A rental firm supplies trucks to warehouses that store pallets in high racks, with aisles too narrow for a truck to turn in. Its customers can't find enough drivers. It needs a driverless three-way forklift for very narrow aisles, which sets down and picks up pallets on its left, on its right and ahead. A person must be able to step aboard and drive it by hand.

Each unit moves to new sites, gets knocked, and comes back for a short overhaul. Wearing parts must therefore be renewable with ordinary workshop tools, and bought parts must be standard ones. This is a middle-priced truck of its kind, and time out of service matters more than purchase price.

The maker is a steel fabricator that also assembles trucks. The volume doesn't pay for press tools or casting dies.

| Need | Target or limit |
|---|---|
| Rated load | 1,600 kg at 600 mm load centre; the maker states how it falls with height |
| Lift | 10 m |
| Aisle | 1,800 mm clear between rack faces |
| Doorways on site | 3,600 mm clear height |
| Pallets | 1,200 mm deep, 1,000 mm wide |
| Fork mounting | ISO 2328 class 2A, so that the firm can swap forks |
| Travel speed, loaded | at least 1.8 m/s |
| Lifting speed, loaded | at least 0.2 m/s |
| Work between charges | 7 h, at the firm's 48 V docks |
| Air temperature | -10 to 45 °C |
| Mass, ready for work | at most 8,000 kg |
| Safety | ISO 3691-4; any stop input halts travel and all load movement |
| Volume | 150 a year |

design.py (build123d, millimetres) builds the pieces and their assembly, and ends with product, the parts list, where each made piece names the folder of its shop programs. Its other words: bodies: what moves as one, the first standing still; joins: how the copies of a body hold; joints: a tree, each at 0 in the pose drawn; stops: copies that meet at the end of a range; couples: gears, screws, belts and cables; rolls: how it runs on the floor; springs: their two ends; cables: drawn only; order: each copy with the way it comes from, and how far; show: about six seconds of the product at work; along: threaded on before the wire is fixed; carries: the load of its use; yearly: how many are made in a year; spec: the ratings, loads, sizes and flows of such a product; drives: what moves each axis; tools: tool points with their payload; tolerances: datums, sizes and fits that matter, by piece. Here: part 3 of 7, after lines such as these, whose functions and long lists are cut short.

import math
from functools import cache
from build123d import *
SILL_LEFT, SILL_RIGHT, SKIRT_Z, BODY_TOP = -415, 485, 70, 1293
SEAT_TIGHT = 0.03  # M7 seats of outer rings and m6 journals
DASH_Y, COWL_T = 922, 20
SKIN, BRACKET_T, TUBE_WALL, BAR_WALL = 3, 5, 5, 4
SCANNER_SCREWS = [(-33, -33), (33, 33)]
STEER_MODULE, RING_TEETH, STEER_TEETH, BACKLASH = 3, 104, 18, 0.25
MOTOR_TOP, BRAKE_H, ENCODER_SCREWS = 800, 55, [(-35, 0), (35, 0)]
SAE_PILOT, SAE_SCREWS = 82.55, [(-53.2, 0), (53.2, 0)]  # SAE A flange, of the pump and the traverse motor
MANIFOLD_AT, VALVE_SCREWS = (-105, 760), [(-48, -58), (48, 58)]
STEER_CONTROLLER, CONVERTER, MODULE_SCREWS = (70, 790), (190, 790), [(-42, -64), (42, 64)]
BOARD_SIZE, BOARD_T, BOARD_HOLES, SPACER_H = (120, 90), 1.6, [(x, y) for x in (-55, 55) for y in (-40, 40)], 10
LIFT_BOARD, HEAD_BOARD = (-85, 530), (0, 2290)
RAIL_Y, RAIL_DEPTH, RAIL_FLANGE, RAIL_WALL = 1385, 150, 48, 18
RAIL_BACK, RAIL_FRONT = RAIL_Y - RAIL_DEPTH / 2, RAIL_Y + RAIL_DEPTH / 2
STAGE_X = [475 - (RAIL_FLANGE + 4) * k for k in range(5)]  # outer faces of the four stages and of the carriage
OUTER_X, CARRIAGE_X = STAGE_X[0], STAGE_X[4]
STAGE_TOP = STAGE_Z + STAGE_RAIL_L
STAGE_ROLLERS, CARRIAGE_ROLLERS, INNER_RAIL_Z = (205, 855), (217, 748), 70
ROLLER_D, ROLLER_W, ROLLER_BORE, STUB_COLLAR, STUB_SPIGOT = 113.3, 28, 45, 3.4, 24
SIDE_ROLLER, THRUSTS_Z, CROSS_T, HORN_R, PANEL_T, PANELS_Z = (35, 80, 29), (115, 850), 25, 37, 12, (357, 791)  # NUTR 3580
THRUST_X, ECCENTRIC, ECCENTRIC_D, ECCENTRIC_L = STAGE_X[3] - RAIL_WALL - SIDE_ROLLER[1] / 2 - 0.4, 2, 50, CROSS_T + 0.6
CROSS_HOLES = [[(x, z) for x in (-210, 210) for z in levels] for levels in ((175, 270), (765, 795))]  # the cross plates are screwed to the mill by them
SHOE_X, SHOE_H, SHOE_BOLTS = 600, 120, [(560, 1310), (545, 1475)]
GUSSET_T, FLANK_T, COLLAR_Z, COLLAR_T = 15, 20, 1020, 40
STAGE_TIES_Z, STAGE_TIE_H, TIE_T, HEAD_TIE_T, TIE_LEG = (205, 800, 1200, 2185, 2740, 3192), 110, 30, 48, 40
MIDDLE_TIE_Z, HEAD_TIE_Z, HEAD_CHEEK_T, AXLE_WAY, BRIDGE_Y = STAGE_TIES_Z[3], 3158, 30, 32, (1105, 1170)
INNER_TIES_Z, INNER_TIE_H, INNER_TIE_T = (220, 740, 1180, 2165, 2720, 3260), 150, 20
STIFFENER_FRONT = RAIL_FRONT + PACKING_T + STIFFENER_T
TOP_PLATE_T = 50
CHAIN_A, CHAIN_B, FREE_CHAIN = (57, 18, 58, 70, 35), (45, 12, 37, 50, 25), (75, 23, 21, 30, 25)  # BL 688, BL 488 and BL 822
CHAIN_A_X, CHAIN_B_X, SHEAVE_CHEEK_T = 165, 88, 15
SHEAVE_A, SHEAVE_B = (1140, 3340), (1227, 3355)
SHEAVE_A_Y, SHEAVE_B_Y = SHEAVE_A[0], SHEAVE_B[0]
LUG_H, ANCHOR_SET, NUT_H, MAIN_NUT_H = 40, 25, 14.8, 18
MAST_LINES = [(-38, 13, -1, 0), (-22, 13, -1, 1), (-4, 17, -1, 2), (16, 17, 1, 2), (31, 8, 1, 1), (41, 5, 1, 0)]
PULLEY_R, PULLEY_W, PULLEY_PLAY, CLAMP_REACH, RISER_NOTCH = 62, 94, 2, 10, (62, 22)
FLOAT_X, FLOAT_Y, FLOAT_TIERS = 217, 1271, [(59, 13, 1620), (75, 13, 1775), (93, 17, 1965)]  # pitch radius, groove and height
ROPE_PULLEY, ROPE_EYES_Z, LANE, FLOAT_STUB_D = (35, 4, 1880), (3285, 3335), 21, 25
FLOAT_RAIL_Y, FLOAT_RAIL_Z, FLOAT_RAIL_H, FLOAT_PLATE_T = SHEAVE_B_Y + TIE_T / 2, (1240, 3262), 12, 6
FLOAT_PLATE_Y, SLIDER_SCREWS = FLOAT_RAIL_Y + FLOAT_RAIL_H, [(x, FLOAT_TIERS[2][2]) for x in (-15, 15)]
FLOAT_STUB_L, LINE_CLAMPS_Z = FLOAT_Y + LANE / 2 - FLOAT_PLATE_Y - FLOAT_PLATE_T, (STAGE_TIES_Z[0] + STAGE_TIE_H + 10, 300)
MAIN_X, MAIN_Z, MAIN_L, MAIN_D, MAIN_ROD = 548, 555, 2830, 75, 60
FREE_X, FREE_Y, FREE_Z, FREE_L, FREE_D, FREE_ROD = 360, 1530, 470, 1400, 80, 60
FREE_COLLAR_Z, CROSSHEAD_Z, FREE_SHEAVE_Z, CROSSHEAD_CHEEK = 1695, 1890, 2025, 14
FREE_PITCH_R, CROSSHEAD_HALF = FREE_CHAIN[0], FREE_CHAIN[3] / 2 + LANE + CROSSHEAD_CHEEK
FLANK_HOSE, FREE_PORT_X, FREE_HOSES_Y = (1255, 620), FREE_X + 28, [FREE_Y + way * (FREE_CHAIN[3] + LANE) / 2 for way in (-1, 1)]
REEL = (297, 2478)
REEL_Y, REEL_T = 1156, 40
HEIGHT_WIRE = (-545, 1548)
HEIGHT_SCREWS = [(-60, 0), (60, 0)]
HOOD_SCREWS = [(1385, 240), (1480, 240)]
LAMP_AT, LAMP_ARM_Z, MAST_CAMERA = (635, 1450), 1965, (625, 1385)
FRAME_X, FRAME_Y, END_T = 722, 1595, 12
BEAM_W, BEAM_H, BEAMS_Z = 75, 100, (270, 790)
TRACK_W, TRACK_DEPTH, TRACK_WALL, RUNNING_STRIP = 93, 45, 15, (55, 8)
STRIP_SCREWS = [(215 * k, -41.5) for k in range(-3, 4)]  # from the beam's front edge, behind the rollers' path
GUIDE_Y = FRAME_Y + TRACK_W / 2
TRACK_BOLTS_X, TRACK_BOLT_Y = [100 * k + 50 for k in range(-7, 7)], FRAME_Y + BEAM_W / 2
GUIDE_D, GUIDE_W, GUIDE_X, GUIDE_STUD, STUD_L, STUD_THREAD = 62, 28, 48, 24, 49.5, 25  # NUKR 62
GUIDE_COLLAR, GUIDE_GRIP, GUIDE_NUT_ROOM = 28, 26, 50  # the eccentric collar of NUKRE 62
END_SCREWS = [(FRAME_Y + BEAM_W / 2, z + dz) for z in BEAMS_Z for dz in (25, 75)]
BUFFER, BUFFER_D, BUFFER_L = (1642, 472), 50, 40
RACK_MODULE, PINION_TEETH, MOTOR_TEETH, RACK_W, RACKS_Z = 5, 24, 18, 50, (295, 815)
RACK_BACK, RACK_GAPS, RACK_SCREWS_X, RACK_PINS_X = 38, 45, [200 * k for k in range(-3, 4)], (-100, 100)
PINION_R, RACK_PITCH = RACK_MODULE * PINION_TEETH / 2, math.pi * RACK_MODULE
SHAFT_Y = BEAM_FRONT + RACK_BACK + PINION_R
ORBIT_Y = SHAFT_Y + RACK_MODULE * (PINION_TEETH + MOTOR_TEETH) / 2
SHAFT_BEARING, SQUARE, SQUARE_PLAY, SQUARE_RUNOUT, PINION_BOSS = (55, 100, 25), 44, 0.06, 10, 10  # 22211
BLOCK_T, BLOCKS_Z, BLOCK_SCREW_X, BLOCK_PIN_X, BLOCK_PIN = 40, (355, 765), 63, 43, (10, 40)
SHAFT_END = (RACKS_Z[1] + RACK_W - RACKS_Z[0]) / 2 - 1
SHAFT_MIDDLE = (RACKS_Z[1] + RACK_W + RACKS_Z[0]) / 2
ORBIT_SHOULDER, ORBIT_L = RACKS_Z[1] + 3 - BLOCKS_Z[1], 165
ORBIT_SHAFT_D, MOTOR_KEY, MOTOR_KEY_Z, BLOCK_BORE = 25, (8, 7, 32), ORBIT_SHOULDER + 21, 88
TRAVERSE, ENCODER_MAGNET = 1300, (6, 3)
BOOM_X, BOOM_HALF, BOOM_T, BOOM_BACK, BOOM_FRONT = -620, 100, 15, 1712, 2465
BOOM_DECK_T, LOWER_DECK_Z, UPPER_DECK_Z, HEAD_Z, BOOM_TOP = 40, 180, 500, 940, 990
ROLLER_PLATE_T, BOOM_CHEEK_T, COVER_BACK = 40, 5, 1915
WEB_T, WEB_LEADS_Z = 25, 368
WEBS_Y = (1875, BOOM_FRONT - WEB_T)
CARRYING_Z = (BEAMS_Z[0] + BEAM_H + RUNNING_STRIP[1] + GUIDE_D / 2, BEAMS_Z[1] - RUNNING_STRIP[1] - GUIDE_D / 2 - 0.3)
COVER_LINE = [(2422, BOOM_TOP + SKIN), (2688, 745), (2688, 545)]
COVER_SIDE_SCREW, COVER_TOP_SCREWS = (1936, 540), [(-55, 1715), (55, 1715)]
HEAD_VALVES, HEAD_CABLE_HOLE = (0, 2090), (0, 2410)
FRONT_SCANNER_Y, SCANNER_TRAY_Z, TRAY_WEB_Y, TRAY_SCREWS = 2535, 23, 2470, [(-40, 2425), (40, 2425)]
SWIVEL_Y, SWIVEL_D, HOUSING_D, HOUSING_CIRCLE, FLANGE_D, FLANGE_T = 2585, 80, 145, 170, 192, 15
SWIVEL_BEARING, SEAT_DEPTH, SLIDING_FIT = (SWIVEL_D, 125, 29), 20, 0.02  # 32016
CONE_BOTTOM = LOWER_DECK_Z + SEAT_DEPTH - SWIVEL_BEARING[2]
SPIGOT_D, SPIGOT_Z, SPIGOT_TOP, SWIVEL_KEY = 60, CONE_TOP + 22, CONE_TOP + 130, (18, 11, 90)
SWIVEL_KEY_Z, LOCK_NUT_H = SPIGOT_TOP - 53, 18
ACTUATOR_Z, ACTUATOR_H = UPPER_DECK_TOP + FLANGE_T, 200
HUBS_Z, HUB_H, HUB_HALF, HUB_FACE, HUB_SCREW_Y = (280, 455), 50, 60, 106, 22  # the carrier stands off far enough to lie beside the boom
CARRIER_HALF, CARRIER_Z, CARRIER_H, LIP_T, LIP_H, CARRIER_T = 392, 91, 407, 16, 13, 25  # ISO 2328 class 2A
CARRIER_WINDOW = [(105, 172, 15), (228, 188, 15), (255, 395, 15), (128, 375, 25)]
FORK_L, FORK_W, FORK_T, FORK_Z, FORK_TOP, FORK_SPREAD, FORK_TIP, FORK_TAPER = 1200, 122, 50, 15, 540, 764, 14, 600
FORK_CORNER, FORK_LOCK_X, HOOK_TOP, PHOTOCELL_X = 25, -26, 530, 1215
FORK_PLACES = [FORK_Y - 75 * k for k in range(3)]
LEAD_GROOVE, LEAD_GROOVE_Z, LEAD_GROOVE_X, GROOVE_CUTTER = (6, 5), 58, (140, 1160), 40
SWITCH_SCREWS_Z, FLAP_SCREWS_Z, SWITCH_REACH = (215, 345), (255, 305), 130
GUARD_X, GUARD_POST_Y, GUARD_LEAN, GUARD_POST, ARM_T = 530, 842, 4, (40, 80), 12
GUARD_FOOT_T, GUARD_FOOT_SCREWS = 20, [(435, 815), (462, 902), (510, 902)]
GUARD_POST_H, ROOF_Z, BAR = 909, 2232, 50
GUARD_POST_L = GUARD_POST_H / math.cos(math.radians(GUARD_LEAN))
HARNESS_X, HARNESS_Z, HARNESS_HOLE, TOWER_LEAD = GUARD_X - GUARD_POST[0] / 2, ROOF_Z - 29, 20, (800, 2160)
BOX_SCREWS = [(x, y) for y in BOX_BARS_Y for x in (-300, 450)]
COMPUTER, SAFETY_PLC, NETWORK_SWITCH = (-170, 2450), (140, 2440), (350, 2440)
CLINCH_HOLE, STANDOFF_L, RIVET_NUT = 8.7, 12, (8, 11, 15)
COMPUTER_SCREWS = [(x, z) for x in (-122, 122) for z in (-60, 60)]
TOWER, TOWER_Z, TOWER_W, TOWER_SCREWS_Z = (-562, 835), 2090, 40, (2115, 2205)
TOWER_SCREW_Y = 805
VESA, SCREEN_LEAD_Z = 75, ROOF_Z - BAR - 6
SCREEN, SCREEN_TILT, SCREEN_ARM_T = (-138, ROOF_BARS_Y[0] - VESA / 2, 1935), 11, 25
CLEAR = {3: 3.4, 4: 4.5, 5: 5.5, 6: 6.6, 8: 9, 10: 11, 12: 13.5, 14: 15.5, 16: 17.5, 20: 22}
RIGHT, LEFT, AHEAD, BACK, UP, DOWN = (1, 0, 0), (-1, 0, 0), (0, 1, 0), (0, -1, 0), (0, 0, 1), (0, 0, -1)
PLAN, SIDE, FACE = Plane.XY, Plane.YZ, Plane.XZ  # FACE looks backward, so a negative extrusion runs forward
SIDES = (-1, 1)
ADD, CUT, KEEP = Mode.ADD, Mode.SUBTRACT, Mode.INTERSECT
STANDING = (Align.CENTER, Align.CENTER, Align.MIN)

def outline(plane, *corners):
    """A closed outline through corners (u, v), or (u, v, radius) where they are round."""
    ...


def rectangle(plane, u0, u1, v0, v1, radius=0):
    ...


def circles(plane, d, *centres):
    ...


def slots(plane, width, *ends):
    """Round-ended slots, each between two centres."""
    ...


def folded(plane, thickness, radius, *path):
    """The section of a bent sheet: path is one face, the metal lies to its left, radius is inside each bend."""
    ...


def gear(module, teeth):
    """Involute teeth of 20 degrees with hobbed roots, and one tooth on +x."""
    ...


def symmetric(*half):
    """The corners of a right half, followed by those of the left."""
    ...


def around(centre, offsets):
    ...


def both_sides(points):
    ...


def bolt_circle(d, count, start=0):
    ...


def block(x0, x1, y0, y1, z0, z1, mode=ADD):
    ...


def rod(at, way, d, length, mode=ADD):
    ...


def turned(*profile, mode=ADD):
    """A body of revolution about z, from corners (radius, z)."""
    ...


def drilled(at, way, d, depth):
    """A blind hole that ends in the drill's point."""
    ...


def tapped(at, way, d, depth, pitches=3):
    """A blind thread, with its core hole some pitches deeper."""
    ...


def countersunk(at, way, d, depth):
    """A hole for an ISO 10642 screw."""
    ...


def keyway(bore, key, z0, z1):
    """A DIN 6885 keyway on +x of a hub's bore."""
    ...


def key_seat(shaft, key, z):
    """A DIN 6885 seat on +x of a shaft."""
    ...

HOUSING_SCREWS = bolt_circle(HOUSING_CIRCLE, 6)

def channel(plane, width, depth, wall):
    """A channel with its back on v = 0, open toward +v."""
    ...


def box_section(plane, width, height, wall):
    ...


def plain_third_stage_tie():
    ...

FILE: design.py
def make_third_stage_foot_tie():
    """Its ears take the main chains."""
    back, y = SHEAVE_B_Y - TIE_T / 2, SHEAVE_A_Y + CHAIN_A[0]
    with BuildPart() as p:
        plain_third_stage_tie()
        for x in (-CHAIN_A_X, CHAIN_A_X):
            extrude(outline(PLAN, (x - 36, back), (x - 24, y - 25, 12), (x + 24, y - 25, 12), (x + 36, back)), STAGE_TIE_H)
            rod((x, y, 0), UP, CLEAR[20], STAGE_TIE_H, CUT)
    return p.part


def make_inner_stage_tie():
    with BuildPart() as p:
        extrude(rectangle(FACE, -STAGE_X[3], STAGE_X[3], 0, INNER_TIE_H), INNER_TIE_T)
    return p.part


def make_inner_stage_head_tie():
    with BuildPart() as p:
        add(make_inner_stage_tie())
        rod((ROPE_PULLEY[0], 0, ROPE_EYES_Z[1] - INNER_TIES_Z[-1]), BACK, 8, INNER_TIE_T, CUT)
    return p.part


def make_top_plate():
    """The main plungers push the second stage up by its two ears."""
    inside = STAGE_X[1] - RAIL_FLANGE
    with BuildPart() as p:
        extrude(outline(PLAN, *symmetric((410, BRIDGE_Y[0]), (MAIN_X + 42, 1345, 30), (MAIN_X + 42, RAIL_FRONT, 45), (inside, RAIL_FRONT), (inside, BRIDGE_Y[1], 4))), TOP_PLATE_T)
        extrude(circles(PLAN, CLEAR[12], *both_sides([(MAIN_X, RAIL_Y)])), TOP_PLATE_T, mode=CUT)
    return p.part


def make_sheave_cheek():
    """About its axle; it joins the head tie to the top plate."""
    foot, top = HEAD_TIE_Z + STAGE_TIE_H - SHEAVE_A[1], STAGE_TOP - SHEAVE_A[1]
    with BuildPart() as p:
        extrude(outline(SIDE, *symmetric((HEAD_TIE_T / 2, foot), (30, -30), (30, top))), SHEAVE_CHEEK_T / 2, both=True)
        rod((-SHEAVE_CHEEK_T / 2, 0, 0), RIGHT, CHAIN_A[4], SHEAVE_CHEEK_T, CUT)
        rod((0, 0, 0), BACK, 8, 30, CUT)
    return p.part


def make_third_stage_cheek():
    foot = STAGE_TIES_Z[-1] + STAGE_TIE_H - SHEAVE_B[1]
    with BuildPart() as p:
        extrude(outline(SIDE, *symmetric((TIE_T / 2, foot), (28, -20), (28, 28, 18))), SHEAVE_CHEEK_T / 2, both=True)
        rod((-SHEAVE_CHEEK_T / 2, 0, 0), RIGHT, CHAIN_B[4], SHEAVE_CHEEK_T, CUT)
        rod((0, 0, 0), UP, 8, 28, CUT)
    return p.part


def plain_axle(d, half):
    r = (d - SLIDING_FIT) / 2
    with BuildPart() as p:
        turned((0, -half), (r - 1, -half), (r, 1 - half), (r, half - 1), (r - 1, half), (0, half))
    return p.part


def make_long_sheave_axle():
    return plain_axle(CHAIN_A[4], CHAIN_A_X + CHAIN_A[3] / 2 + SHEAVE_CHEEK_T)


def make_short_sheave_axle():
    return plain_axle(CHAIN_B[4], CHAIN_B_X + CHAIN_B[3] / 2 + SHEAVE_CHEEK_T)


def make_crosshead_pin():
    return plain_axle(FREE_CHAIN[4], CROSSHEAD_HALF)


def make_sheave(pitch, plates, chain, width, bore):
    tread, lane, half, race = pitch - plates / 2, 0.53 * chain, width / 2 - 1, bore / 2 + 7.55
    with BuildPart() as p:
        turned((race, -half), (pitch + 4, -half), (pitch + 4, -lane - 1), (tread, -lane), (tread, lane), (pitch + 4, lane + 1), (pitch + 4, half), (race, half),
               (race, 8.1), (race + 4, 8.1), (race + 4, -8.1), (race, -8.1))
    return p.part


def make_sheave_bearing(width, bore):
    half, race = width / 2 - 0.2, bore / 2 + 7.5
    with BuildPart() as p:
        turned((bore / 2, -half), (race, -half), (race, -8), (race + 4, -8), (race + 4, 8), (race, 8), (race, half), (bore / 2, half))
    return p.part


def grooved_pulley(pitch, width, bore, grooves):
    """grooves: the place and the diameter of each line."""
    half, rim, r = width / 2 - 0.2, pitch + 3, bore / 2 + 0.1
    with BuildPart() as p:
        turned((r, 1 - half), (r + 1, -half), (rim, -half), (rim, half), (r + 1, half), (r, half - 1))
        for z, d in grooves:
            turned((pitch - d / 2, z - d / 2 - 0.2), (rim, z - d / 2 - 0.2), (rim, z + d / 2 + 0.2), (pitch - d / 2, z + d / 2 + 0.2), mode=CUT)
    return p.part


def make_hose_pulley():
    return grooved_pulley(PULLEY_R, PULLEY_W, CHAIN_A[4], [line[:2] for line in MAST_LINES])


def single_pulley(pitch, d, _):
    return grooved_pulley(pitch, LANE, FLOAT_STUB_D, [(0, d)])


def make_small_line_pulley():
    return single_pulley(*FLOAT_TIERS[0])


def make_line_pulley():
    return single_pulley(*FLOAT_TIERS[1])


def make_large_line_pulley():
    return single_pulley(*FLOAT_TIERS[2])


def make_rope_pulley():
    return single_pulley(*ROPE_PULLEY)


FLOAT_STUBS = [*[(side * FLOAT_X, z) for _, _, z in FLOAT_TIERS for side in SIDES], (0, ROPE_PULLEY[2])]


def make_pulley_plate():
    """Floats between the third and the inner stage at half their relative speed, and keeps the lines taut"""
    foot, top = FLOAT_TIERS[0][2] - 25, FLOAT_TIERS[2][2] + 35
    with BuildPart() as p:
        extrude(outline(FACE, *symmetric((FLOAT_X + 35, top, 20), (FLOAT_X + 35, foot, 20), (FLOAT_X - 30, foot, 20), (FLOAT_X - 45, ROPE_PULLEY[2] - 25, 30))), -FLOAT_PLATE_T)
        extrude(circles(FACE, CLEAR[6], *SLIDER_SCREWS), -FLOAT_PLATE_T, mode=CUT)
        for x, z in FLOAT_STUBS:
            countersunk((x, 0, z), AHEAD, 6, FLOAT_PLATE_T)
    return p.part


def make_pulley_stub():
    r, collar = FLOAT_STUB_D / 2, FLOAT_STUB_L
    with BuildPart() as p:
        turned((0, 0), (r - 0.5, 0), (r, 0.5), (r, collar), (17, collar), (17, collar + 2.5), (0, collar + 2.5))
        tapped((0, 0, 0), UP, 6, 12)
    return p.part


def pulley_rail_screws():
    return [(0, z + STAGE_TIE_H / 2) for z in STAGE_TIES_Z[2:]]


def make_pulley_rail():
    foot, top = FLOAT_RAIL_Z
    with BuildPart() as p:
        extrude(outline(PLAN.offset(foot), *symmetric((40, 0), (40, 11), (28, 11), (28, 8), (34, 8), (34, 4))), top - foot)
        for x, z in pulley_rail_screws():
            countersunk((x, 4, z), BACK, 6, 4)
    return p.part


def make_pulley_slider():
    with BuildPart() as p:
        extrude(outline(PLAN.offset(FLOAT_TIERS[2][2]), *symmetric((33.9, 4.1), (33.9, 7.9), (27.9, 7.9), (27.9, FLOAT_RAIL_H))), 40, both=True)
        extrude(circles(FACE, 6, *SLIDER_SCREWS), -FLOAT_RAIL_H, mode=CUT)
    return p.part


def make_line_clamp(lines, reach):
    """Welded on at its edge y = 0; lines are (x, diameter)."""
    with BuildPart() as p:
        extrude(rectangle(PLAN, min(x - d / 2 for x, d in lines) - 3, max(x + d / 2 for x, d in lines) + 3, 0, reach + 12), 10, both=True)
        for x, d in lines:
            extrude(circles(PLAN, d + 0.5, (x, reach)), 10, both=True, mode=CUT)
    return p.part


def anchor_lug(reach):
    """Welded on by its face y = 0."""
    with BuildPart() as p:
        extrude(outline(PLAN, (-23, 0), (23, 0), (23, reach + 20, 15), (-23, reach + 20, 15)), LUG_H)
        extrude(circles(PLAN, CLEAR[16], (0, reach)), LUG_H, mode=CUT)
    return p.part


def make_anchor_lug():
    return anchor_lug(SHEAVE_B_Y - CHAIN_B[0] - SHEAVE_A_Y - TIE_T / 2)


def make_inner_anchor_lug():
    return anchor_lug(RAIL_BACK - INNER_TIE_T - SHEAVE_B_Y - CHAIN_B[0])


def make_carriage_anchor_lug():
    return anchor_lug(FRAME_Y - FREE_Y)


def make_chain_anchor(width, d, shank, head, thickness):
    """The slots of its head take the leaf chain's end links on a pin along x; the nuts on its shank set the chain."""
    half = thickness / 2
    with BuildPart() as p:
        turned((0, -shank), (d / 2 - 1, -shank), (d / 2, 1 - shank), (d / 2, 0), (0, 0))
        extrude(outline(SIDE, (-half, 0), (half, 0), (half, head, 8), (-half, head, 8)), width / 2, both=True)
        for way in SIDES:
            block(way * width / 4 - 3, way * width / 4 + 3, -half, half, head - 28, head, CUT)
        rod((-width / 2, 0, head - 12), RIGHT, 8, width)
    return p.part


def make_barrel(outside, plunger, length, stroke):
    bore = plunger / 2 + 2.5
    with BuildPart() as p:
        turned((0, 0), (outside / 2, 0), (outside / 2, length), (plunger / 2 + 0.05, length), (plunger / 2 + 0.05, 60 + stroke), (bore, 60 + stroke), (bore, 30), (0, 30))
        rod((0, 0, 0), UP, 12, 24, CUT)
    return p.part


def make_plunger(d, length):
    with BuildPart() as p:
        turned((0, 30), (d / 2 + 2.45, 30), (d / 2 + 2.45, 60), (d / 2, 60), (d / 2, length), (0, length))
        rod((0, 0, length), DOWN, 12, 28, CUT)
    return p.part


def free_bracket():
    """The lines to the head are laid into its two open slots."""
    extrude(outline(PLAN, (STAGE_X[3] - RAIL_FLANGE, STIFFENER_FRONT), (FREE_X + 48, STIFFENER_FRONT), (FREE_X + 48, 1580, 25), (STAGE_X[3] - RAIL_FLANGE, 1580, 10)), COLLAR_T)
    extrude(slots(PLAN, 16, *[((CARRIAGE_X - 20, y), (FREE_X - FREE_PITCH_R, y)) for y in FREE_HOSES_Y]), COLLAR_T, mode=CUT)


def make_free_cylinder_foot():
    with BuildPart() as p:
        free_bracket()
        extrude(circles(PLAN, CLEAR[12], (FREE_X, FREE_Y)), COLLAR_T, mode=CUT)
        extrude(slots(PLAN, 30, ((FREE_PORT_X, FREE_Y), (FREE_PORT_X + 40, FREE_Y))), COLLAR_T, mode=CUT)  # room for the port's fitting and its spanner
    return p.part


def make_free_cylinder_collar():
    with BuildPart() as p:
        free_bracket()
        extrude(circles(PLAN, FREE_D + 2, (FREE_X, FREE_Y)), COLLAR_T, mode=CUT)
        block(FREE_X, FREE_X + 50, FREE_Y - 25, FREE_Y + 25, 0, COLLAR_T, CUT)
        extrude(circles(PLAN, CLEAR[16], (FREE_X - FREE_PITCH_R, FREE_Y)), COLLAR_T, mode=CUT)
    return p.part


def make_crosshead():
    """Takes the chain's sheave between two pulleys for the lines."""
    inner, axle = CROSSHEAD_HALF - CROSSHEAD_CHEEK, FREE_SHEAVE_Z - CROSSHEAD_Z
    with BuildPart() as p:
        extrude(outline(SIDE, *symmetric((CROSSHEAD_HALF, 0, 6), (CROSSHEAD_HALF, axle + 28), (inner, axle + 28), (inner, 35, 4))), 30, both=True)
        rod((0, 0, 0), UP, CLEAR[12], 35, CUT)
        rod((0, -CROSSHEAD_HALF, axle), AHEAD, FREE_CHAIN[4], 2 * CROSSHEAD_HALF, CUT)
        rod((0, CROSSHEAD_HALF - CROSSHEAD_CHEEK / 2, axle), UP, 8, 28, CUT)
    return p.part

def make_reel_bracket():
    inside, foot = STAGE_X[1] - RAIL_FLANGE, MIDDLE_TIE_Z + STAGE_TIE_H
    with BuildPart() as p:
        extrude(outline(FACE, (inside, foot), (inside + TIE_T, foot), (inside + TIE_T, 2498, 15), (275, 2498, 15), (275, 2458, 15), (inside, 2458, 5)), 5, both=True)
        extrude(circles(FACE, 10, REEL), 5, both=True, mode=CUT)
    return p.part


def make_lift_encoder():
    """A draw-wire drum, along z, with its wire leaving toward -y."""
    with BuildPart() as p:
        turned((5.5, 0), (78, 0), (82, 4), (82, 14), (78, 16), (78, 24), (82, 26), (82, 36), (78, REEL_T), (5.5, REEL_T))
        rod((-62, -30, REEL_T / 2), BACK, 20, 70)
        block(-30, 30, 70, 88, 6, REEL_T - 6)
    return p.part


def make_height_encoder():
    with BuildPart() as p:
        block(-70, 70, -30, 30, 0, 7)
        extrude(rectangle(FACE, -48, 48, 7, 300, 6), 30, both=True)
        turned((0, 300), (10, 300), (10, 376), (3, 385), (3, 425), (0, 425))
        extrude(circles(FACE, 20, (0, 433)), 2, both=True)
        extrude(circles(FACE, 10, (0, 433)), 2, both=True, mode=CUT)
        extrude(circles(PLAN, CLEAR[6], *HEIGHT_SCREWS), 7, mode=CUT)
    return p.part


def make_encoder_hood():
    x, y0, y1, top = -SHOE_X - SKIN, 1355, 1583, 498
    with BuildPart() as p:
        extrude(folded(PLAN.offset(290), SKIN, SKIN, (-482, y1), (x, y1), (x, y0), (-500, y0)), top - 298)
        extrude(folded(FACE.offset(-y0 - 9), SKIN, SKIN, (-482, top), (x, top), (x, 225)), y0 - y1 + 18)
        extrude(circles(SIDE.offset(x), CLEAR[6], *HOOD_SCREWS), SKIN, mode=CUT)
        block(HEIGHT_WIRE[0] - 13, -482, HEIGHT_WIRE[1] - 13, HEIGHT_WIRE[1] + 13, top - SKIN, top, CUT)
    return p.part


def make_lamp_arm():
    with BuildPart() as p:
        extrude(outline(PLAN, (OUTER_X, 1155), (520, 1155), (655, 1310, 30), (655, 1470, 15), (600, 1470, 15), (600, 1320, 20), (500, 1195), (OUTER_X, 1195)), 20)
        extrude(circles(PLAN, 10, LAMP_AT, MAST_CAMERA), 20, mode=CUT)
    return p.part


def make_work_lamp():
    with BuildPart() as p:
        revolve(outline(PLAN.offset(82), (0, -50), (22, -50), (24, -42), (52, -38), (62, -22), (60, -18), (66, -14), (66, -4), (62, -1), (68, 4), (68, 14), (64, 17), (70, 22), (70, 48), (62, 52), (0, 56)),
                Axis((0, 0, 82), AHEAD))
        block(-16, 16, -18, 18, 0, 24)
        block(-40, 40, -10, 62, 144, 156)
        rod((0, 0, 0), DOWN, 10, 18)
    return p.part


def make_mast_camera():
    with BuildPart() as p:
        extrude(rectangle(SIDE, -32, 32, -85, 0, 6), 22, both=True)
        rod((0, 0, 0), UP, 10, 18)
    return p.part


def make_mirror():
    """On a ball stem along z."""
    with BuildPart() as p:
        extrude(rectangle(PLAN.offset(62), -135, 45, -122, 122, 18), 18)
        turned((0, -15), (4, -15), (4, 0), (13, 0), (13, 6), (7, 10), (7, 44), (18, 52), (24, 62), (0, 62))
    return p.part


# ================================================================ carriage and traverse frame

def make_carriage_plate():
    """Its ends are cut back round the side rollers."""
    foot, top = THRUSTS_Z[0] + 50, PANELS_Z[1] + PANEL_T
    with BuildPart() as p:
        extrude(outline(SIDE, (1335, foot, 20), (1440, foot), (1490, 225), (FRAME_Y, 225), (FRAME_Y, 890), (1560, 890), (1530, top, 15), (1335, top, 20)), 25)
        extrude(rectangle(SIDE, 1420, 1535, 420, 680, 50), 25, mode=CUT)
        extrude(circles(SIDE, STUB_SPIGOT, *[(RAIL_Y, z) for z in CARRIAGE_ROLLERS]), 25, mode=CUT)
    return p.part


def cross_plate(level, way, *half):
    """Stands between the carriage plates, and carries the side rollers on two horns."""
    seat = THRUSTS_Z[level] - ECCENTRIC
    with BuildPart() as p:
        extrude(outline(FACE, *symmetric(*half)), CROSS_T / 2, both=True)
        extrude(circles(FACE, ECCENTRIC_D, *both_sides([(THRUST_X, seat)])), CROSS_T / 2, both=True, mode=CUT)
        extrude(circles(FACE, 26, *[(x, RACKS_Z[level] + RACK_W / 2) for x in RACK_SCREWS_X[2:5]]), CROSS_T / 2, both=True, mode=CUT)  # the driver reaches the rack's screws through these
        extrude(circles(FACE, CLEAR[8], *CROSS_HOLES[level]), CROSS_T / 2, both=True, mode=CUT)
        for side in SIDES:
            rod((side * THRUST_X, 0, seat), way, 8, HORN_R, CUT)
    return p.part


def make_lower_cross_plate():
    """The lines to the head pass through its arch."""
    inside, tip, seat = CARRIAGE_X - 25, THRUST_X + HORN_R, THRUSTS_Z[0] - ECCENTRIC
    return cross_plate(0, DOWN, (inside, PANELS_Z[0] + 25), (inside, seat + HORN_R + 10, 8), (tip, seat + HORN_R, 8), (tip, seat - HORN_R, 8), (195, seat - HORN_R, 15), (172, 150), (172, 212, 12))


def make_upper_cross_plate():
    inside, tip, seat = CARRIAGE_X - 25, THRUST_X + HORN_R, THRUSTS_Z[1] - ECCENTRIC
    return cross_plate(1, UP, (inside, 745), (inside, seat - HORN_R, 6), (tip, seat - HORN_R, 8), (tip, seat + HORN_R, 4))


def make_shear_panel():
    """Leads the side rollers' thrust from a cross plate into a beam"""
    inside = CARRIAGE_X - 25
    with BuildPart() as p:
        extrude(rectangle(PLAN, -inside, inside, RAIL_Y + CROSS_T / 2, FRAME_Y), PANEL_T)
    return p.part


def make_eccentric_bush():
    """It is turned to bring its rollers 0.4 from the rail's web, and locked by a set screw"""
    r, half = (ECCENTRIC_D - 0.03) / 2, ECCENTRIC_L / 2
    with BuildPart() as p:
        turned((0, -half), (r, -half), (r, half - 1), (r - 1, half), (0, half))
        rod((ECCENTRIC, 0, -half), UP, SIDE_ROLLER[0], ECCENTRIC_L, CUT)
    return p.part


def make_side_roller():
    bore, outside, width = SIDE_ROLLER
    with BuildPart() as p:
        turned((bore / 2, 0), (27, 0), (27, 0.5), (outside / 2, 0.5, 1), (outside / 2, width - 0.5, 1), (27, width - 0.5), (27, width), (bore / 2, width))
    return p.part


def make_side_roller_pin():
    r, half = (SIDE_ROLLER[0] - SLIDING_FIT) / 2, ECCENTRIC_L / 2 + SIDE_ROLLER[2]
    with BuildPart() as p:
        turned((0, 0.5 - half), (r - 1, 0.5 - half), (r, 1.5 - half), (r, half), (24, half), (24, half + 4), (0, half + 4))
        tapped((0, 0, 0.5 - half), UP, 8, 15)
    return p.part


def make_side_roller_washer():
    with BuildPart() as p:
        turned((CLEAR[8] / 2, 0), (24, 0), (24, 4), (CLEAR[8] / 2, 4))
    return p.part


def make_traverse_beam():
    with BuildPart() as p:
        block(-FRAME_X, FRAME_X, 0, BEAM_W, -BEAM_H / 2, BEAM_H / 2)
        for x in RACK_SCREWS_X:
            countersunk((x, 0, 0), AHEAD, 10, BEAM_W)
        for x in RACK_PINS_X:
            drilled((x, BEAM_W, 0), BACK, BLOCK_PIN[0], BLOCK_PIN[1] / 2)
        for x in TRACK_BOLTS_X:
            tapped((x, TRACK_BOLT_Y - FRAME_Y, BEAM_H / 2), DOWN, 12, 24)
        for x, y in STRIP_SCREWS:
            tapped((x, BEAM_W + y, -BEAM_H / 2), UP, 8, 20)
        for side in SIDES:
            for y, z in END_SCREWS[:2]:
                tapped((side * FRAME_X, y - FRAME_Y, z - BEAMS_Z[0] - BEAM_H / 2), (-side, 0, 0), 12, 26)
    return p.part


def make_traverse_track():
    """The inner faces of its flanges are hardened, so it is screwed to its beam, and can be renewed."""
    with BuildPart() as p:
        extrude(channel(SIDE, TRACK_W, TRACK_DEPTH, TRACK_WALL), FRAME_X, both=True)
        for x in TRACK_BOLTS_X:
            countersunk((x, TRACK_BOLT_Y - GUIDE_Y, TRACK_WALL), DOWN, 12, TRACK_WALL)
    return p.part


def make_running_strip():
    """The carrying rollers run on it in front of its screws, so it can be renewed."""
    with BuildPart() as p:
        extrude(rectangle(PLAN, -FRAME_X, FRAME_X, -RUNNING_STRIP[0], 0), RUNNING_STRIP[1])
        for x, y in STRIP_SCREWS:
            countersunk((x, y, RUNNING_STRIP[1]), DOWN, 8, RUNNING_STRIP[1])
    return p.part


def make_chain_tray():
    with BuildPart() as p:
        extrude(rectangle(PLAN, 2 - FRAME_X, FRAME_X - 2, 0, 65), 6)
    return p.part


def make_end_plate(side=1):
    """Its notches let the boom's rollers run out, so that the buffer alone ends the stroke."""
    with BuildPart() as p:
        extrude(outline(SIDE, (1532, 264), (1555, 235), (1598, 235), (1604, 258, 6), (1678, 258, 6), (1688, 264), (1688, 325), (1668, 340), (1668, 372), (1636, 372, 6), (1636, 444, 6), (1668, 444),
                        (1668, 508), (1587, 508, 6), (1587, 704, 6), (1636, 704), (1636, 788, 6), (1668, 788), (1668, 812), (1688, 830),
                        (1688, 935), (1679, 935), (1676, 905, 4), (1600, 905, 6), (1591, 930), (1542, 925, 8), (1504, 761), (1508, 442)), side * END_T)
        for y, z in END_SCREWS:
            countersunk((side * END_T, y, z), (-side, 0, 0), 12, END_T)
        rod((0, *BUFFER), (side, 0, 0), 10, END_T, CUT)
    return p.part


def make_right_end_plate():
    return make_end_plate(1)


def make_left_end_plate():
    return make_end_plate(-1)


def make_buffer():
    with BuildPart() as p:
        turned((0, -10), (5, -10), (5, 0), (BUFFER_D / 2, 0), (BUFFER_D / 2, BUFFER_L, 5), (0, BUFFER_L))
    return p.part


def make_wire_arm():
    """Pulls the height encoder's wire."""
    with BuildPart() as p:
        extrude(outline(SIDE, (FRAME_Y, 860), (FRAME_Y, 800), (1534, 800, 12), (1534, 830, 12)), 3, both=True)
        extrude(circles(SIDE, 12, (HEIGHT_WIRE[1], 815)), 3, both=True, mode=CUT)
    return p.part


def make_rack():
    """Its pitch line lies on y = 0, with a gap at x = 0."""
    pitch, slope = RACK_PITCH, math.tan(math.radians(20))
    flank = lambda y: pitch / 4 + BACKLASH / 2 + y * slope
    root, length = -1.25 * RACK_MODULE, (RACK_GAPS + 0.5) * pitch
    gaps = [(k * pitch + way * flank(y), y) for k in range(-RACK_GAPS, RACK_GAPS + 1) for way, y in ((-1, RACK_MODULE), (-1, root), (1, root), (1, RACK_MODULE))]
    with BuildPart() as p:
        extrude(outline(PLAN, (round(length), -RACK_BACK), (-round(length), -RACK_BACK), (-round(length), RACK_MODULE), *gaps, (round(length), RACK_MODULE)), RACK_W)
        for x in RACK_SCREWS_X:
            tapped((x, -RACK_BACK, RACK_W / 2), AHEAD, 10, 21, 2)
        for x in RACK_PINS_X:
            drilled((x, -RACK_BACK, RACK_W / 2), AHEAD, BLOCK_PIN[0], BLOCK_PIN[1] / 2 + 1)  # the pins take the pinion's thrust
    return p.part


# ================================================================ boom

def boom_back():
    """The sides' rear edge, downward; it stands back where the racks pass."""
    clear, low, high = BOOM_BACK + 6, BLOCKS_Z[0], BLOCKS_Z[1] + BLOCK_T
    return (clear, HEAD_Z), (clear, high), (BOOM_BACK, high), (BOOM_BACK, low), (clear, low), (clear, LOWER_DECK_Z + BOOM_DECK_T)


def make_boom_side():
    foot = LOWER_DECK_Z + BOOM_DECK_T
    with BuildPart() as p:
        extrude(outline(SIDE, *boom_back(), (BOOM_FRONT, foot), (BOOM_FRONT, 920), (2395, BOOM_TOP), (1745, BOOM_TOP), (1745, HEAD_Z)), BOOM_T)
        extrude(outline(SIDE, (1930, 505, 12), (2430, 505, 10), (2430, 268, 10)), BOOM_T, mode=CUT)
        extrude(rectangle(SIDE, 2000, 2380, 610, 900, 50), BOOM_T, mode=CUT)  # reaches the valves
        extrude(circles(SIDE, 6, COVER_SIDE_SCREW), BOOM_T, mode=CUT)
    return p.part


def make_boom_cheek():
    """Doubles a side where the decks' torque enters the roller plate."""
    with BuildPart() as p:
        extrude(outline(SIDE, *boom_back(), (COVER_BACK - 3, LOWER_DECK_Z + BOOM_DECK_T), (COVER_BACK - 3, HEAD_Z)), BOOM_CHEEK_T)
    return p.part


def make_boom_web():
    """One at each end closes the decks and the sides into a box against the load's sideways moment"""
    inside = BOOM_HALF - BOOM_T
    with BuildPart() as p:
        extrude(rectangle(FACE, -inside, inside, LOWER_DECK_Z + BOOM_DECK_T, UPPER_DECK_Z), -WEB_T)
        extrude(circles(FACE, 50, (0, WEB_LEADS_Z)), -WEB_T, mode=CUT)
    return p.part


def guide_seats(face, way, thickness):
    """The seats of two guide rollers' eccentric collars, with room behind for their nuts."""
    for side in SIDES:
        rod((side * GUIDE_X, GUIDE_Y, face), way, GUIDE_COLLAR, thickness, CUT)
        rod(Vector(side * GUIDE_X, GUIDE_Y, face) + Vector(way) * GUIDE_GRIP, way, GUIDE_NUT_ROOM, thickness - GUIDE_GRIP, CUT)


def swivel_seat():
    """The hole and the screws of a swivel bearing's housing."""
    extrude(circles(PLAN, HOUSING_D + 0.1, (0, SWIVEL_Y)), BOOM_DECK_T, mode=CUT)
    extrude(circles(PLAN, 10, *around((0, SWIVEL_Y), HOUSING_SCREWS)), BOOM_DECK_T, mode=CUT)


def make_lower_deck():
    with BuildPart() as p:
        extrude(outline(PLAN, *symmetric((BOOM_HALF, 1603, 30), (BOOM_HALF, SWIVEL_Y))), BOOM_DECK_T)
        rod((0, SWIVEL_Y, 0), UP, 2 * BOOM_HALF, BOOM_DECK_T)
        extrude(rectangle(PLAN, -50, 50, 1900, 2220, 45), BOOM_DECK_T, mode=CUT)
        extrude(circles(PLAN, 136, (0, SHAFT_Y)), BOOM_DECK_T, mode=CUT)  # passes the lower pinion
        for x, y in TRAY_SCREWS:
            tapped((x, y, 0), UP, 8, 16)
        guide_seats(BOOM_DECK_T, DOWN, BOOM_DECK_T)
        swivel_seat()
    return p.part


def make_upper_deck():
    inside = BOOM_HALF - BOOM_T
    with BuildPart() as p:
        extrude(outline(PLAN, *symmetric((inside, WEBS_Y[0]), (inside, BOOM_FRONT + 3), (BOOM_HALF, BOOM_FRONT + 20), (BOOM_HALF, SWIVEL_Y))), BOOM_DECK_T)
        rod((0, SWIVEL_Y, 0), UP, 2 * BOOM_HALF, BOOM_DECK_T)
        extrude(circles(PLAN, 50, HEAD_CABLE_HOLE), BOOM_DECK_T, mode=CUT)  # cables to the forks
        swivel_seat()
        for x, y in around(HEAD_VALVES, VALVE_SCREWS):
            tapped((x, y, BOOM_DECK_T), DOWN, 8, 14)
        for x, y in around(HEAD_BOARD, BOARD_HOLES):
            tapped((x, y, BOOM_DECK_T), DOWN, 3, 8)
    return p.part


def make_head_block():
    height = BOOM_TOP - HEAD_Z
    with BuildPart() as p:
        extrude(outline(PLAN, *symmetric((BOOM_HALF, 1603, 30), (BOOM_HALF, 1745))), height)
        guide_seats(0, UP, height)
        for x, y in COVER_TOP_SCREWS:
            tapped((x, y, height), DOWN, 6, 12)
    return p.part


def make_roller_plate():
    with BuildPart() as p:
        extrude(rectangle(FACE, -BOOM_HALF, BOOM_HALF, BLOCKS_Z[0], BLOCKS_Z[1] + BLOCK_T), -ROLLER_PLATE_T)
        extrude(rectangle(FACE, -76, 76, 600, 718, 10), -ROLLER_PLATE_T, mode=CUT)  # hoses from the drag chain
        extrude(circles(FACE, GUIDE_STUD, *both_sides([(GUIDE_X, z) for z in CARRYING_Z])), -ROLLER_PLATE_T, mode=CUT)  # reamed for the studs' shanks, and tapped beyond
        extrude(circles(FACE, BLOCK_PIN[0], *on_blocks(BLOCK_PIN_X)), -ROLLER_PLATE_T, mode=CUT)
        for x, z in on_blocks(BLOCK_SCREW_X):
            countersunk((x, 0, z), AHEAD, 12, ROLLER_PLATE_T)
    return p.part


def on_blocks(x):
    return both_sides([(x, z + BLOCK_T / 2) for z in BLOCKS_Z])


def make_stop_block():
    """Meets the buffers at the ends of the traverse."""
    half = FRAME_X - BUFFER_L - TRAVERSE / 2
    with BuildPart() as p:
        extrude(rectangle(FACE, -half, half, -20, 20), 50)
    return p.part


def make_track_roller(collar=0):
    """A guide roller has an eccentric collar, which takes up the track's play; it is drawn in the middle of its range."""
    with BuildPart() as p:
        turned((0, -STUD_L), (GUIDE_STUD / 2, -STUD_L), (GUIDE_STUD / 2, 0), (19, 0), (19, 2), (GUIDE_D / 2, 2, 1), (GUIDE_D / 2, 2 + GUIDE_W, 1), (0, 2 + GUIDE_W))
        if collar:
            rod((0, 0, 0), DOWN, collar - SLIDING_FIT, 22)
        extrude(outline(PLAN.offset(2 + GUIDE_W), *bolt_circle(16, 6)), -10, mode=CUT)
    return p.part


def bearing_block(front):
    """About the torsion shaft, with the bearing's seat open upward."""
    _, seat, width = SHAFT_BEARING
    back = BOOM_BACK - SHAFT_Y
    extrude(outline(PLAN, *symmetric((75, back), (75, front, 20))), BLOCK_T)
    rod((0, 0, 0), UP, BLOCK_BORE, BLOCK_T, CUT)
    rod((0, 0, BLOCK_T), DOWN, seat - SEAT_TIGHT, width, CUT)
    for side in SIDES:
        tapped((side * BLOCK_SCREW_X, back, BLOCK_T / 2), AHEAD, 12, 24)
        drilled((side * BLOCK_PIN_X, back, BLOCK_T / 2), AHEAD, BLOCK_PIN[0], 16)  # the pins take the pinion's thrust


def make_lower_bearing_block():
    with BuildPart() as p:
        bearing_block(64)
    return p.part


def make_upper_bearing_block():
    motor = ORBIT_Y - SHAFT_Y
    with BuildPart() as p:
        bearing_block(motor + 55)
        rod((0, motor, 0), UP, SAE_PILOT, BLOCK_T, CUT)
        extrude(circles(PLAN, 12, *around((0, motor), SAE_SCREWS)), BLOCK_T, mode=CUT)
    return p.part


def make_torsion_shaft():
    """Its pinions on the two racks carry the load's sideways moment, and sit on squares whose flats run out in a radius."""
    r, shoulder = (SHAFT_BEARING[0] + SEAT_TIGHT) / 2, BLOCKS_Z[1] + BLOCK_T - SHAFT_BEARING[2] - SHAFT_MIDDLE
    collar, flat, runout = SHAFT_BEARING[0] / 2 + 5, (SQUARE - SQUARE_PLAY) / 2, SHAFT_END - RACK_W - PINION_BOSS + 1
    with BuildPart() as p:
        turned((0, -SHAFT_END), (r - 1, -SHAFT_END), (r, 1 - SHAFT_END), (r, -shoulder), (collar, -shoulder), (collar, shoulder), (r, shoulder), (r, SHAFT_END - 1), (r - 1, SHAFT_END), (0, SHAFT_END))
        for way in SIDES:
            for plane in (FACE, SIDE):
                for side in SIDES:
                    corners = (side * flat, way * (SHAFT_END + 1)), (side * flat, way * runout, SQUARE_RUNOUT), (side * 2 * r, way * runout), (side * 2 * r, way * (SHAFT_END + 1))
                    extrude(outline(plane, *corners), r, both=True, mode=CUT)
            tapped((0, 0, way * SHAFT_END), (0, 0, -way), 12, 22)
    return p.part


def make_rack_pinion():
    with BuildPart() as p:
        extrude(gear(RACK_MODULE, PINION_TEETH), RACK_W)
        rod((0, 0, 0), DOWN, 69, PINION_BOSS)
        rod((0, 0, 0), DOWN, 63, PINION_BOSS, CUT)  # clears the flats' run-out
        block(-SQUARE / 2, SQUARE / 2, -SQUARE / 2, SQUARE / 2, 0, RACK_W, CUT)
    return p.part


def make_shaft_washer():
    with BuildPart() as p:
        turned((CLEAR[12] / 2, 0), (35, 0), (35, 6), (CLEAR[12] / 2, 6))
    return p.part


def make_motor_pinion():
    with BuildPart() as p:
        extrude(gear(RACK_MODULE, MOTOR_TEETH), RACK_W - 6)
        rod((0, 0, 0), UP, ORBIT_SHAFT_D, RACK_W - 6, CUT)
        keyway(ORBIT_SHAFT_D, MOTOR_KEY, 0, RACK_W - 6)
    return p.part


def make_traverse_motor():
    """Hangs by its flange, z = 0."""
    with BuildPart() as p:
        turned((0, -ORBIT_L), (43, -ORBIT_L), (43, 0), (SAE_PILOT / 2 - 0.05, 0), (SAE_PILOT / 2 - 0.05, 8), (0, 8))
        extrude(outline(PLAN, (-66, -12, 10), (-20, -46), (20, -46), (66, -12, 10), (66, 12, 10), (20, 46), (-20, 46), (-66, 12, 10)), -18)
        block(-32, 32, 30, 58, -95, -30)
        extrude(circles(PLAN, CLEAR[12], *SAE_SCREWS), -18, mode=CUT)
        extrude(circles(PLAN.offset(-ORBIT_L), 4, *ENCODER_SCREWS), 11, mode=CUT)
        turned((0, 8), (17.55, 8), (17.55, -40), (26, -40), (26, -70), (6.05, -70), (6.05, -ORBIT_L), (0, -ORBIT_L), mode=CUT)
    return p.part


def make_traverse_motor_shaft():
    """Its rear end carries the encoder's magnet."""
    end = ORBIT_SHOULDER + RACK_W - 7
    with BuildPart() as p:
        turned((0, 1 + ENCODER_MAGNET[1] - ORBIT_L), (6, 1 + ENCODER_MAGNET[1] - ORBIT_L), (6, -69.9), (25, -69.9), (25, -40.1), (17.5, -40.1), (17.5, ORBIT_SHOULDER), (ORBIT_SHAFT_D / 2, ORBIT_SHOULDER), (ORBIT_SHAFT_D / 2, end), (0, end))
        key_seat(ORBIT_SHAFT_D, MOTOR_KEY, MOTOR_KEY_Z)
        rod((0, 0, end), DOWN, 8, 20, CUT)
    return p.part


def make_scanner_tray():
    top, bottom = LOWER_DECK_Z - BRACKET_T, SCANNER_TRAY_Z - BRACKET_T
    with BuildPart() as p:
        extrude(folded(SIDE, BRACKET_T, 6, (2400, top), (TRAY_WEB_Y, top), (TRAY_WEB_Y, bottom), (FRONT_SCANNER_Y + 55, bottom)), 65, both=True)
        extrude(circles(PLAN.offset(top), CLEAR[8], *TRAY_SCREWS), BRACKET_T, mode=CUT)
        extrude(circles(PLAN.offset(bottom), 4, *around((0, FRONT_SCANNER_Y), SCANNER_SCREWS)), BRACKET_T, mode=CUT)
        extrude(circles(FACE.offset(-TRAY_WEB_Y), 16, (0, SCANNER_TRAY_Z + 25)), -BRACKET_T, mode=CUT)
    return p.part


def make_cover_top():
    with BuildPart() as p:
        extrude(folded(SIDE, SKIN, 20, *COVER_LINE[::-1], (1636, BOOM_TOP + SKIN)), BOOM_HALF, both=True)
        extrude(outline(PLAN.offset(BOOM_TOP), *symmetric((BOOM_HALF, 1603, 29), (BOOM_HALF, 1640))), SKIN)
        extrude(circles(PLAN.offset(BOOM_TOP), CLEAR[6], *COVER_TOP_SCREWS), SKIN, mode=CUT)
    return p.part


def make_cover_side():
    knee, nose, chin = COVER_LINE
    with BuildPart() as p:
        extrude(outline(SIDE, (COVER_BACK, knee[1]), (*knee, 20 + SKIN), (*nose, 20 + SKIN), chin, (1982, chin[1], 10), (1955, 520, 10), (COVER_BACK, 520, 6)), SKIN)
        extrude(circles(SIDE, CLEAR[6], COVER_SIDE_SCREW), SKIN, mode=CUT)
    return p.part


# ================================================================ swivel

def make_swivel_housing():
    """Its flange stands on z = 0."""
    seat = (SWIVEL_BEARING[1] - SEAT_TIGHT) / 2
    with BuildPart() as p:
        turned((50, -BOOM_DECK_T), (HOUSING_D / 2 - 1, -BOOM_DECK_T), (HOUSING_D / 2, 1 - BOOM_DECK_T), (HOUSING_D / 2, 0), (FLANGE_D / 2, 0), (FLANGE_D / 2, FLANGE_T),
               (seat + 1, FLANGE_T), (seat, FLANGE_T - 1), (seat, -SEAT_DEPTH), (56, -SEAT_DEPTH), (56, -SEAT_DEPTH - 4), (50, -SEAT_DEPTH - 4))
        extrude(circles(PLAN, CLEAR[10], *HOUSING_SCREWS), FLANGE_T, mode=CUT)
    return p.part


def make_taper_cup():
    _, outside, width = SWIVEL_BEARING
    with BuildPart() as p:
        turned((51.05, 0), (outside / 2, 0), (outside / 2, width - 7), (57.05, width - 7))
    return p.part


def make_taper_cone():
    bore, _, width = SWIVEL_BEARING
    with BuildPart() as p:
        turned((bore / 2, 0), (51, 0), (57, width - 7), (51, width), (bore / 2, width))
    return p.part


def make_swivel_shaft():
    """The lower cone is pressed on; the hubs, the rotor and the upper cone slide, and the lock nut sets the cone."""
    r, spigot, tight, seat_top = (SWIVEL_D - SLIDING_FIT) / 2, (SPIGOT_D - SLIDING_FIT) / 2, (SWIVEL_D + SEAT_TIGHT) / 2, CONE_BOTTOM + SWIVEL_BEARING[2]
    with BuildPart() as p:
        turned((0, CONE_BOTTOM - 10), (47, CONE_BOTTOM - 10), (47, CONE_BOTTOM), (tight, CONE_BOTTOM), (tight, seat_top - 2), (r, seat_top), (r, SPIGOT_Z - 2), (r - 2, SPIGOT_Z),
               (spigot, SPIGOT_Z), (spigot, SPIGOT_TOP - 1), (spigot - 1, SPIGOT_TOP), (0, SPIGOT_TOP))
        key_seat(SPIGOT_D, SWIVEL_KEY, SWIVEL_KEY_Z)
        for z in HUBS_Z:
            rod((0, -r, z), AHEAD, 16, 2 * r, CUT)
    return p.part


def make_lock_nut():
    with BuildPart() as p:
        turned((SWIVEL_D / 2, 0), (48, 0), (52.5, 3), (52.5, LOCK_NUT_H), (SWIVEL_D / 2, LOCK_NUT_H))
        with PolarLocations(52.5, 4):
            Box(7, 8, LOCK_NUT_H, align=STANDING, mode=CUT)
    return p.part


def make_swivel_cap():
    with BuildPart() as p:
        turned((0, 8), (55, 8), (55, 0), (FLANGE_D / 2, 0), (FLANGE_D / 2, FLANGE_T - 1), (FLANGE_D / 2 - 1, FLANGE_T), (0, FLANGE_T))
        extrude(circles(PLAN, CLEAR[10], *HOUSING_SCREWS), FLANGE_T, mode=CUT)
    return p.part


def make_swivel_actuator():
    with BuildPart() as p:
        turned((60, 0), (FLANGE_D / 2, 0), (FLANGE_D / 2, FLANGE_T), (72, FLANGE_T), (72, ACTUATOR_H, 8), (6.05, ACTUATOR_H), (6.05, ACTUATOR_H - 15),
               (55.05, ACTUATOR_H - 15), (55.05, 50), (45.05, 50), (45.05, 20), (60, 20))
        block(-30, 30, -92, -62, 100, 170)
        extrude(circles(PLAN.offset(ACTUATOR_H), 4, *ENCODER_SCREWS), -11, mode=CUT)
        extrude(circles(PLAN, CLEAR[10], *HOUSING_SCREWS), FLANGE_T, mode=CUT)
    return p.part


def make_actuator_rotor():
    """Its stub passes through the cap, and carries the encoder's magnet."""
    depth, stub = SPIGOT_TOP + 3 - ACTUATOR_Z, ACTUATOR_H - 1 - ENCODER_MAGNET[1]
    with BuildPart() as p:
        turned((SPIGOT_D / 2, 20), (45, 20), (45, 50.1), (55, 50.1), (55, ACTUATOR_H - 15.1), (6, ACTUATOR_H - 15.1), (6, stub), (0, stub), (0, depth), (SPIGOT_D / 2, depth))
        keyway(SPIGOT_D, SWIVEL_KEY, 20, depth)
    return p.part


def make_carrier_hub():
    with BuildPart() as p:
        extrude(outline(PLAN, (-HUB_HALF, -HUB_HALF, 40), (HUB_FACE, -HUB_HALF), (HUB_FACE, HUB_HALF), (-HUB_HALF, HUB_HALF, 40)), HUB_H / 2, both=True)
        rod((0, 0, -HUB_H / 2), UP, SWIVEL_D, HUB_H, CUT)
        rod((0, -HUB_HALF, 0), AHEAD, 16, 2 * HUB_HALF, CUT)
        for side in SIDES:
            tapped((HUB_FACE, side * HUB_SCREW_Y, 0), LEFT, 16, 30)
    return p.part


# ================================================================ carrier and forks

def carrier_openings(thickness, screw):
    for side in SIDES:
        extrude(outline(SIDE, *[(side * y, z, r) for y, z, r in CARRIER_WINDOW]), thickness, mode=CUT)
    extrude(circles(SIDE, screw, *both_sides([(HUB_SCREW_Y, z) for z in HUBS_Z])), thickness, mode=CUT)


def make_carrier_back():
    top = CARRIER_Z + CARRIER_H - LIP_H
    with BuildPart() as p:
        extrude(rectangle(SIDE, -CARRIER_HALF, CARRIER_HALF, CARRIER_Z + LIP_H, top), CARRIER_T)
        carrier_openings(CARRIER_T, CLEAR[16])
        for side in SIDES:
            for y in FORK_PLACES:
                block(0, CARRIER_T, side * y - 5.2, side * y + 5.2, top - 12, top, CUT)  # takes the fork's lock screw
            for z in SWITCH_SCREWS_Z:
                tapped((CARRIER_T / 2, side * CARRIER_HALF, z), (0, -side, 0), 8, 16)
    return p.part


def make_carrier_face():
    """Its upper and lower edges are the lips for ISO 2328 class 2A hooks."""
    top = CARRIER_Z + CARRIER_H
    with BuildPart() as p:
        extrude(rectangle(SIDE, -CARRIER_HALF, CARRIER_HALF, CARRIER_Z, top), LIP_T)
        carrier_openings(LIP_T, 27)
        extrude(circles(SIDE, 10, (0, 250), (0, 385)), LIP_T, mode=CUT)
        for y in range(-225, 226, 75):
            block(0, LIP_T, y - 9, y + 9, top - 7, top, CUT)
    return p.part


def fork_underside(x):
    return FORK_Z + (FORK_T - FORK_TIP) * (x - FORK_T - FORK_L + FORK_TAPER) / FORK_TAPER


FORK_SLOPE = Vector(FORK_T - FORK_TIP, 0, -FORK_TAPER).normalized()


def make_fork():
    """A forged ISO 2328 class 2A fork; the back of its shank lies on x = 0."""
    tip, blade, top = FORK_T + FORK_L, FORK_Z + FORK_T, CARRIER_Z + CARRIER_H
    hook, tongue = -LIP_T - 0.6, -36
    width, depth = LEAD_GROOVE
    relief = lambda x: [(x, top + 3, 1.6), (x + 4, top + 3, 1.6)]  # clears the lip's edges
    with BuildPart() as p:
        extrude(outline(FACE, (0, FORK_Z, 45), (tip - FORK_TAPER, FORK_Z), (tip, blade - FORK_TIP), (tip, blade, 4), (FORK_T, blade, 25), (FORK_T, FORK_TOP, 6), (0, FORK_TOP), (0, HOOK_TOP),
                        (tongue, HOOK_TOP), (tongue, top - LIP_H + 2), (hook, top - LIP_H + 2), *relief(hook), (hook + 4, top), (-4, top), *relief(-4),
                        (0, CARRIER_Z - 2), (hook, CARRIER_Z - 2), (hook, CARRIER_Z + LIP_H - 2), (tongue, CARRIER_Z + LIP_H - 2), (tongue, blade, 6), (0, blade)), FORK_W / 2, both=True)
        extrude(outline(PLAN, (-50, -FORK_W / 2), (tip, -FORK_W / 2, FORK_CORNER), (tip, FORK_W / 2, FORK_CORNER), (-50, FORK_W / 2)), FORK_TOP, mode=KEEP)
        extrude(slots(PLAN.offset(LEAD_GROOVE_Z), GROOVE_CUTTER, [(x, (FORK_W + GROOVE_CUTTER) / 2 - depth) for x in LEAD_GROOVE_X]), width / 2, both=True, mode=CUT)
        rod((FORK_LOCK_X, 0, HOOK_TOP), DOWN, 10, HOOK_TOP - top + LIP_H, CUT)
        rod(Vector(PHOTOCELL_X, 0, fork_underside(PHOTOCELL_X)) + FORK_SLOPE, -FORK_SLOPE, 6, 30, CUT)
    return p.part


def make_photocell():
    with BuildPart() as p:
        extrude(rectangle(PLAN, -20, 20, -20, 20, 4), 20)
        rod((0, 0, 0), DOWN, 6, 12)
    return p.part


def make_pallet_switch():
    """Stands on the carrier's end, y = 0, with its plunger toward +x."""
    z0, z1 = SWITCH_SCREWS_Z
    with BuildPart() as p:
        block(-11, 22, 0, 38, z0 - 15, z1 + 15)
        block(22, SWITCH_REACH, 10, 38, FLAP_SCREWS_Z[0] - 15, FLAP_SCREWS_Z[1] + 15)
        extrude(circles(FACE, CLEAR[8], *[(0, z) for z in SWITCH_SCREWS_Z]), -38, mode=CUT)
        for z in FLAP_SCREWS_Z:
            rod((SWITCH_REACH, 24, z), LEFT, 5, 12, CUT)
    return p.part


def make_pallet_flap():
    with BuildPart() as p:
        extrude(outline(SIDE, (0, 70, 8), (48, 70, 14), (48, 190, 20), (68, 215, 20), (68, 385, 10), (0, 385, 5)), SKIN / 2, both=True)
        extrude(circles(SIDE, CLEAR[5], *[(24, z) for z in FLAP_SCREWS_Z]), SKIN / 2, both=True, mode=CUT)
    return p.part


# ================================================================ overhead guard and control box

def make_guard_foot():
    with BuildPart() as p:
        extrude(rectangle(PLAN, 412, 536, 790, DASH_Y + 4, 8), GUARD_FOOT_T)
        extrude(circles(PLAN, CLEAR[16], *GUARD_FOOT_SCREWS), GUARD_FOOT_T, mode=CUT)
        extrude(circles(PLAN, 28, (HARNESS_X, GUARD_POST_Y)), GUARD_FOOT_T, mode=CUT)
    return p.part


def make_guard_post():
    """Mitred at both ends, so that it leans back."""
    length, rise = GUARD_POST_L, 50 * math.tan(math.radians(GUARD_LEAN))
    tower_lead = Vector(-GUARD_POST[0] / 2, TOWER_LEAD[0] - GUARD_POST_Y, TOWER_LEAD[1] - BODY_TOP - GUARD_FOOT_T).rotate(Axis.X, -GUARD_LEAN)
    with BuildPart() as p:
        extrude(box_section(PLAN.offset(-10), *GUARD_POST, TUBE_WALL), length + 20)
        extrude(outline(SIDE, (-50, rise), (50, -rise), (50, length - rise), (-50, length + rise)), BAR, both=True, mode=KEEP)
        rod((0, -GUARD_POST[1] / 2, length - 16), AHEAD, HARNESS_HOLE, TUBE_WALL, CUT)
        rod(tower_lead, RIGHT, 12, GUARD_POST[0], CUT)  # the tower's lead
    return p.part

def make_guard_arm():
    with BuildPart() as p:
        extrude(outline(SIDE, (0, 2180), (216, 2182), (705, 2127, 40), (733, 2064), (749, 1975), (842, 1975), (826, 2224), (724, ROOF_Z + 6), (0, ROOF_Z)), ARM_T)
        extrude(circles(SIDE, 6, *[(TOWER_SCREW_Y, z) for z in TOWER_SCREWS_Z]), ARM_T, mode=CUT)
        extrude(circles(SIDE, 12, TOWER_LEAD), ARM_T, mode=CUT)
    return p.part


def guard_bar(harness, box):
    with BuildPart() as p:
        extrude(box_section(SIDE, BAR, BAR, BAR_WALL), GUARD_X, both=True)
        if harness:
            extrude(circles(FACE, HARNESS_HOLE, *both_sides([(HARNESS_X, HARNESS_Z - ROOF_Z + BAR / 2)])), BAR, both=True, mode=CUT)
        if box:
            extrude(circles(PLAN.offset(BAR / 2), RIVET_NUT[1], *[(x, 0) for x, _ in BOX_SCREWS[:2]]), -BAR_WALL, mode=CUT)
    return p.part


def make_roof_bar():
    return guard_bar(harness=True, box=False)


def make_box_bar():
    return guard_bar(harness=True, box=True)


def make_rear_bar():
    return guard_bar(harness=False, box=True)


SCREEN_PLACE = Pos(SCREEN) * Rot(0, SCREEN_TILT, 0)
SCREEN_SCREWS = [(VESA / 2, way * VESA / 2) for way in SIDES]  # the two forward holes of VESA 75


def make_screen_arm():
    edge = lambda x, z: ((SCREEN_PLACE * Pos(x, 0, z)).position.X, (SCREEN_PLACE * Pos(x, 0, z)).position.Z)
    with BuildPart() as p:
        extrude(outline(FACE, (-225, ROOF_Z - BAR), (-185, ROOF_Z - BAR), (-185, 2140, 30), (*edge(0, 120), 30), edge(0, -60), edge(-30, -60), (*edge(-30, 108), 20), (-225, 2125, 40)),
                SCREEN_ARM_T / 2, both=True)
        for _, z in SCREEN_SCREWS:
            rod((edge(0, z)[0], 0, edge(0, z)[1]), SCREEN_PLACE.x_axis.direction * -1, CLEAR[4], 30, CUT)
    return p.part


def make_screen():
    with BuildPart() as p:
        extrude(rectangle(SIDE, -143, 143, -93, 93, 8), 34)
        extrude(rectangle(SIDE.offset(33), -130, 130, -80, 80, 2), 1, mode=CUT)
        extrude(circles(SIDE, 4, *both_sides(SCREEN_SCREWS)), 12, mode=CUT)
    return p.part


def computer_screws():
    return [*around(COMPUTER, COMPUTER_SCREWS), *around(SAFETY_PLC, MODULE_SCREWS), *around(NETWORK_SWITCH, MODULE_SCREWS)]
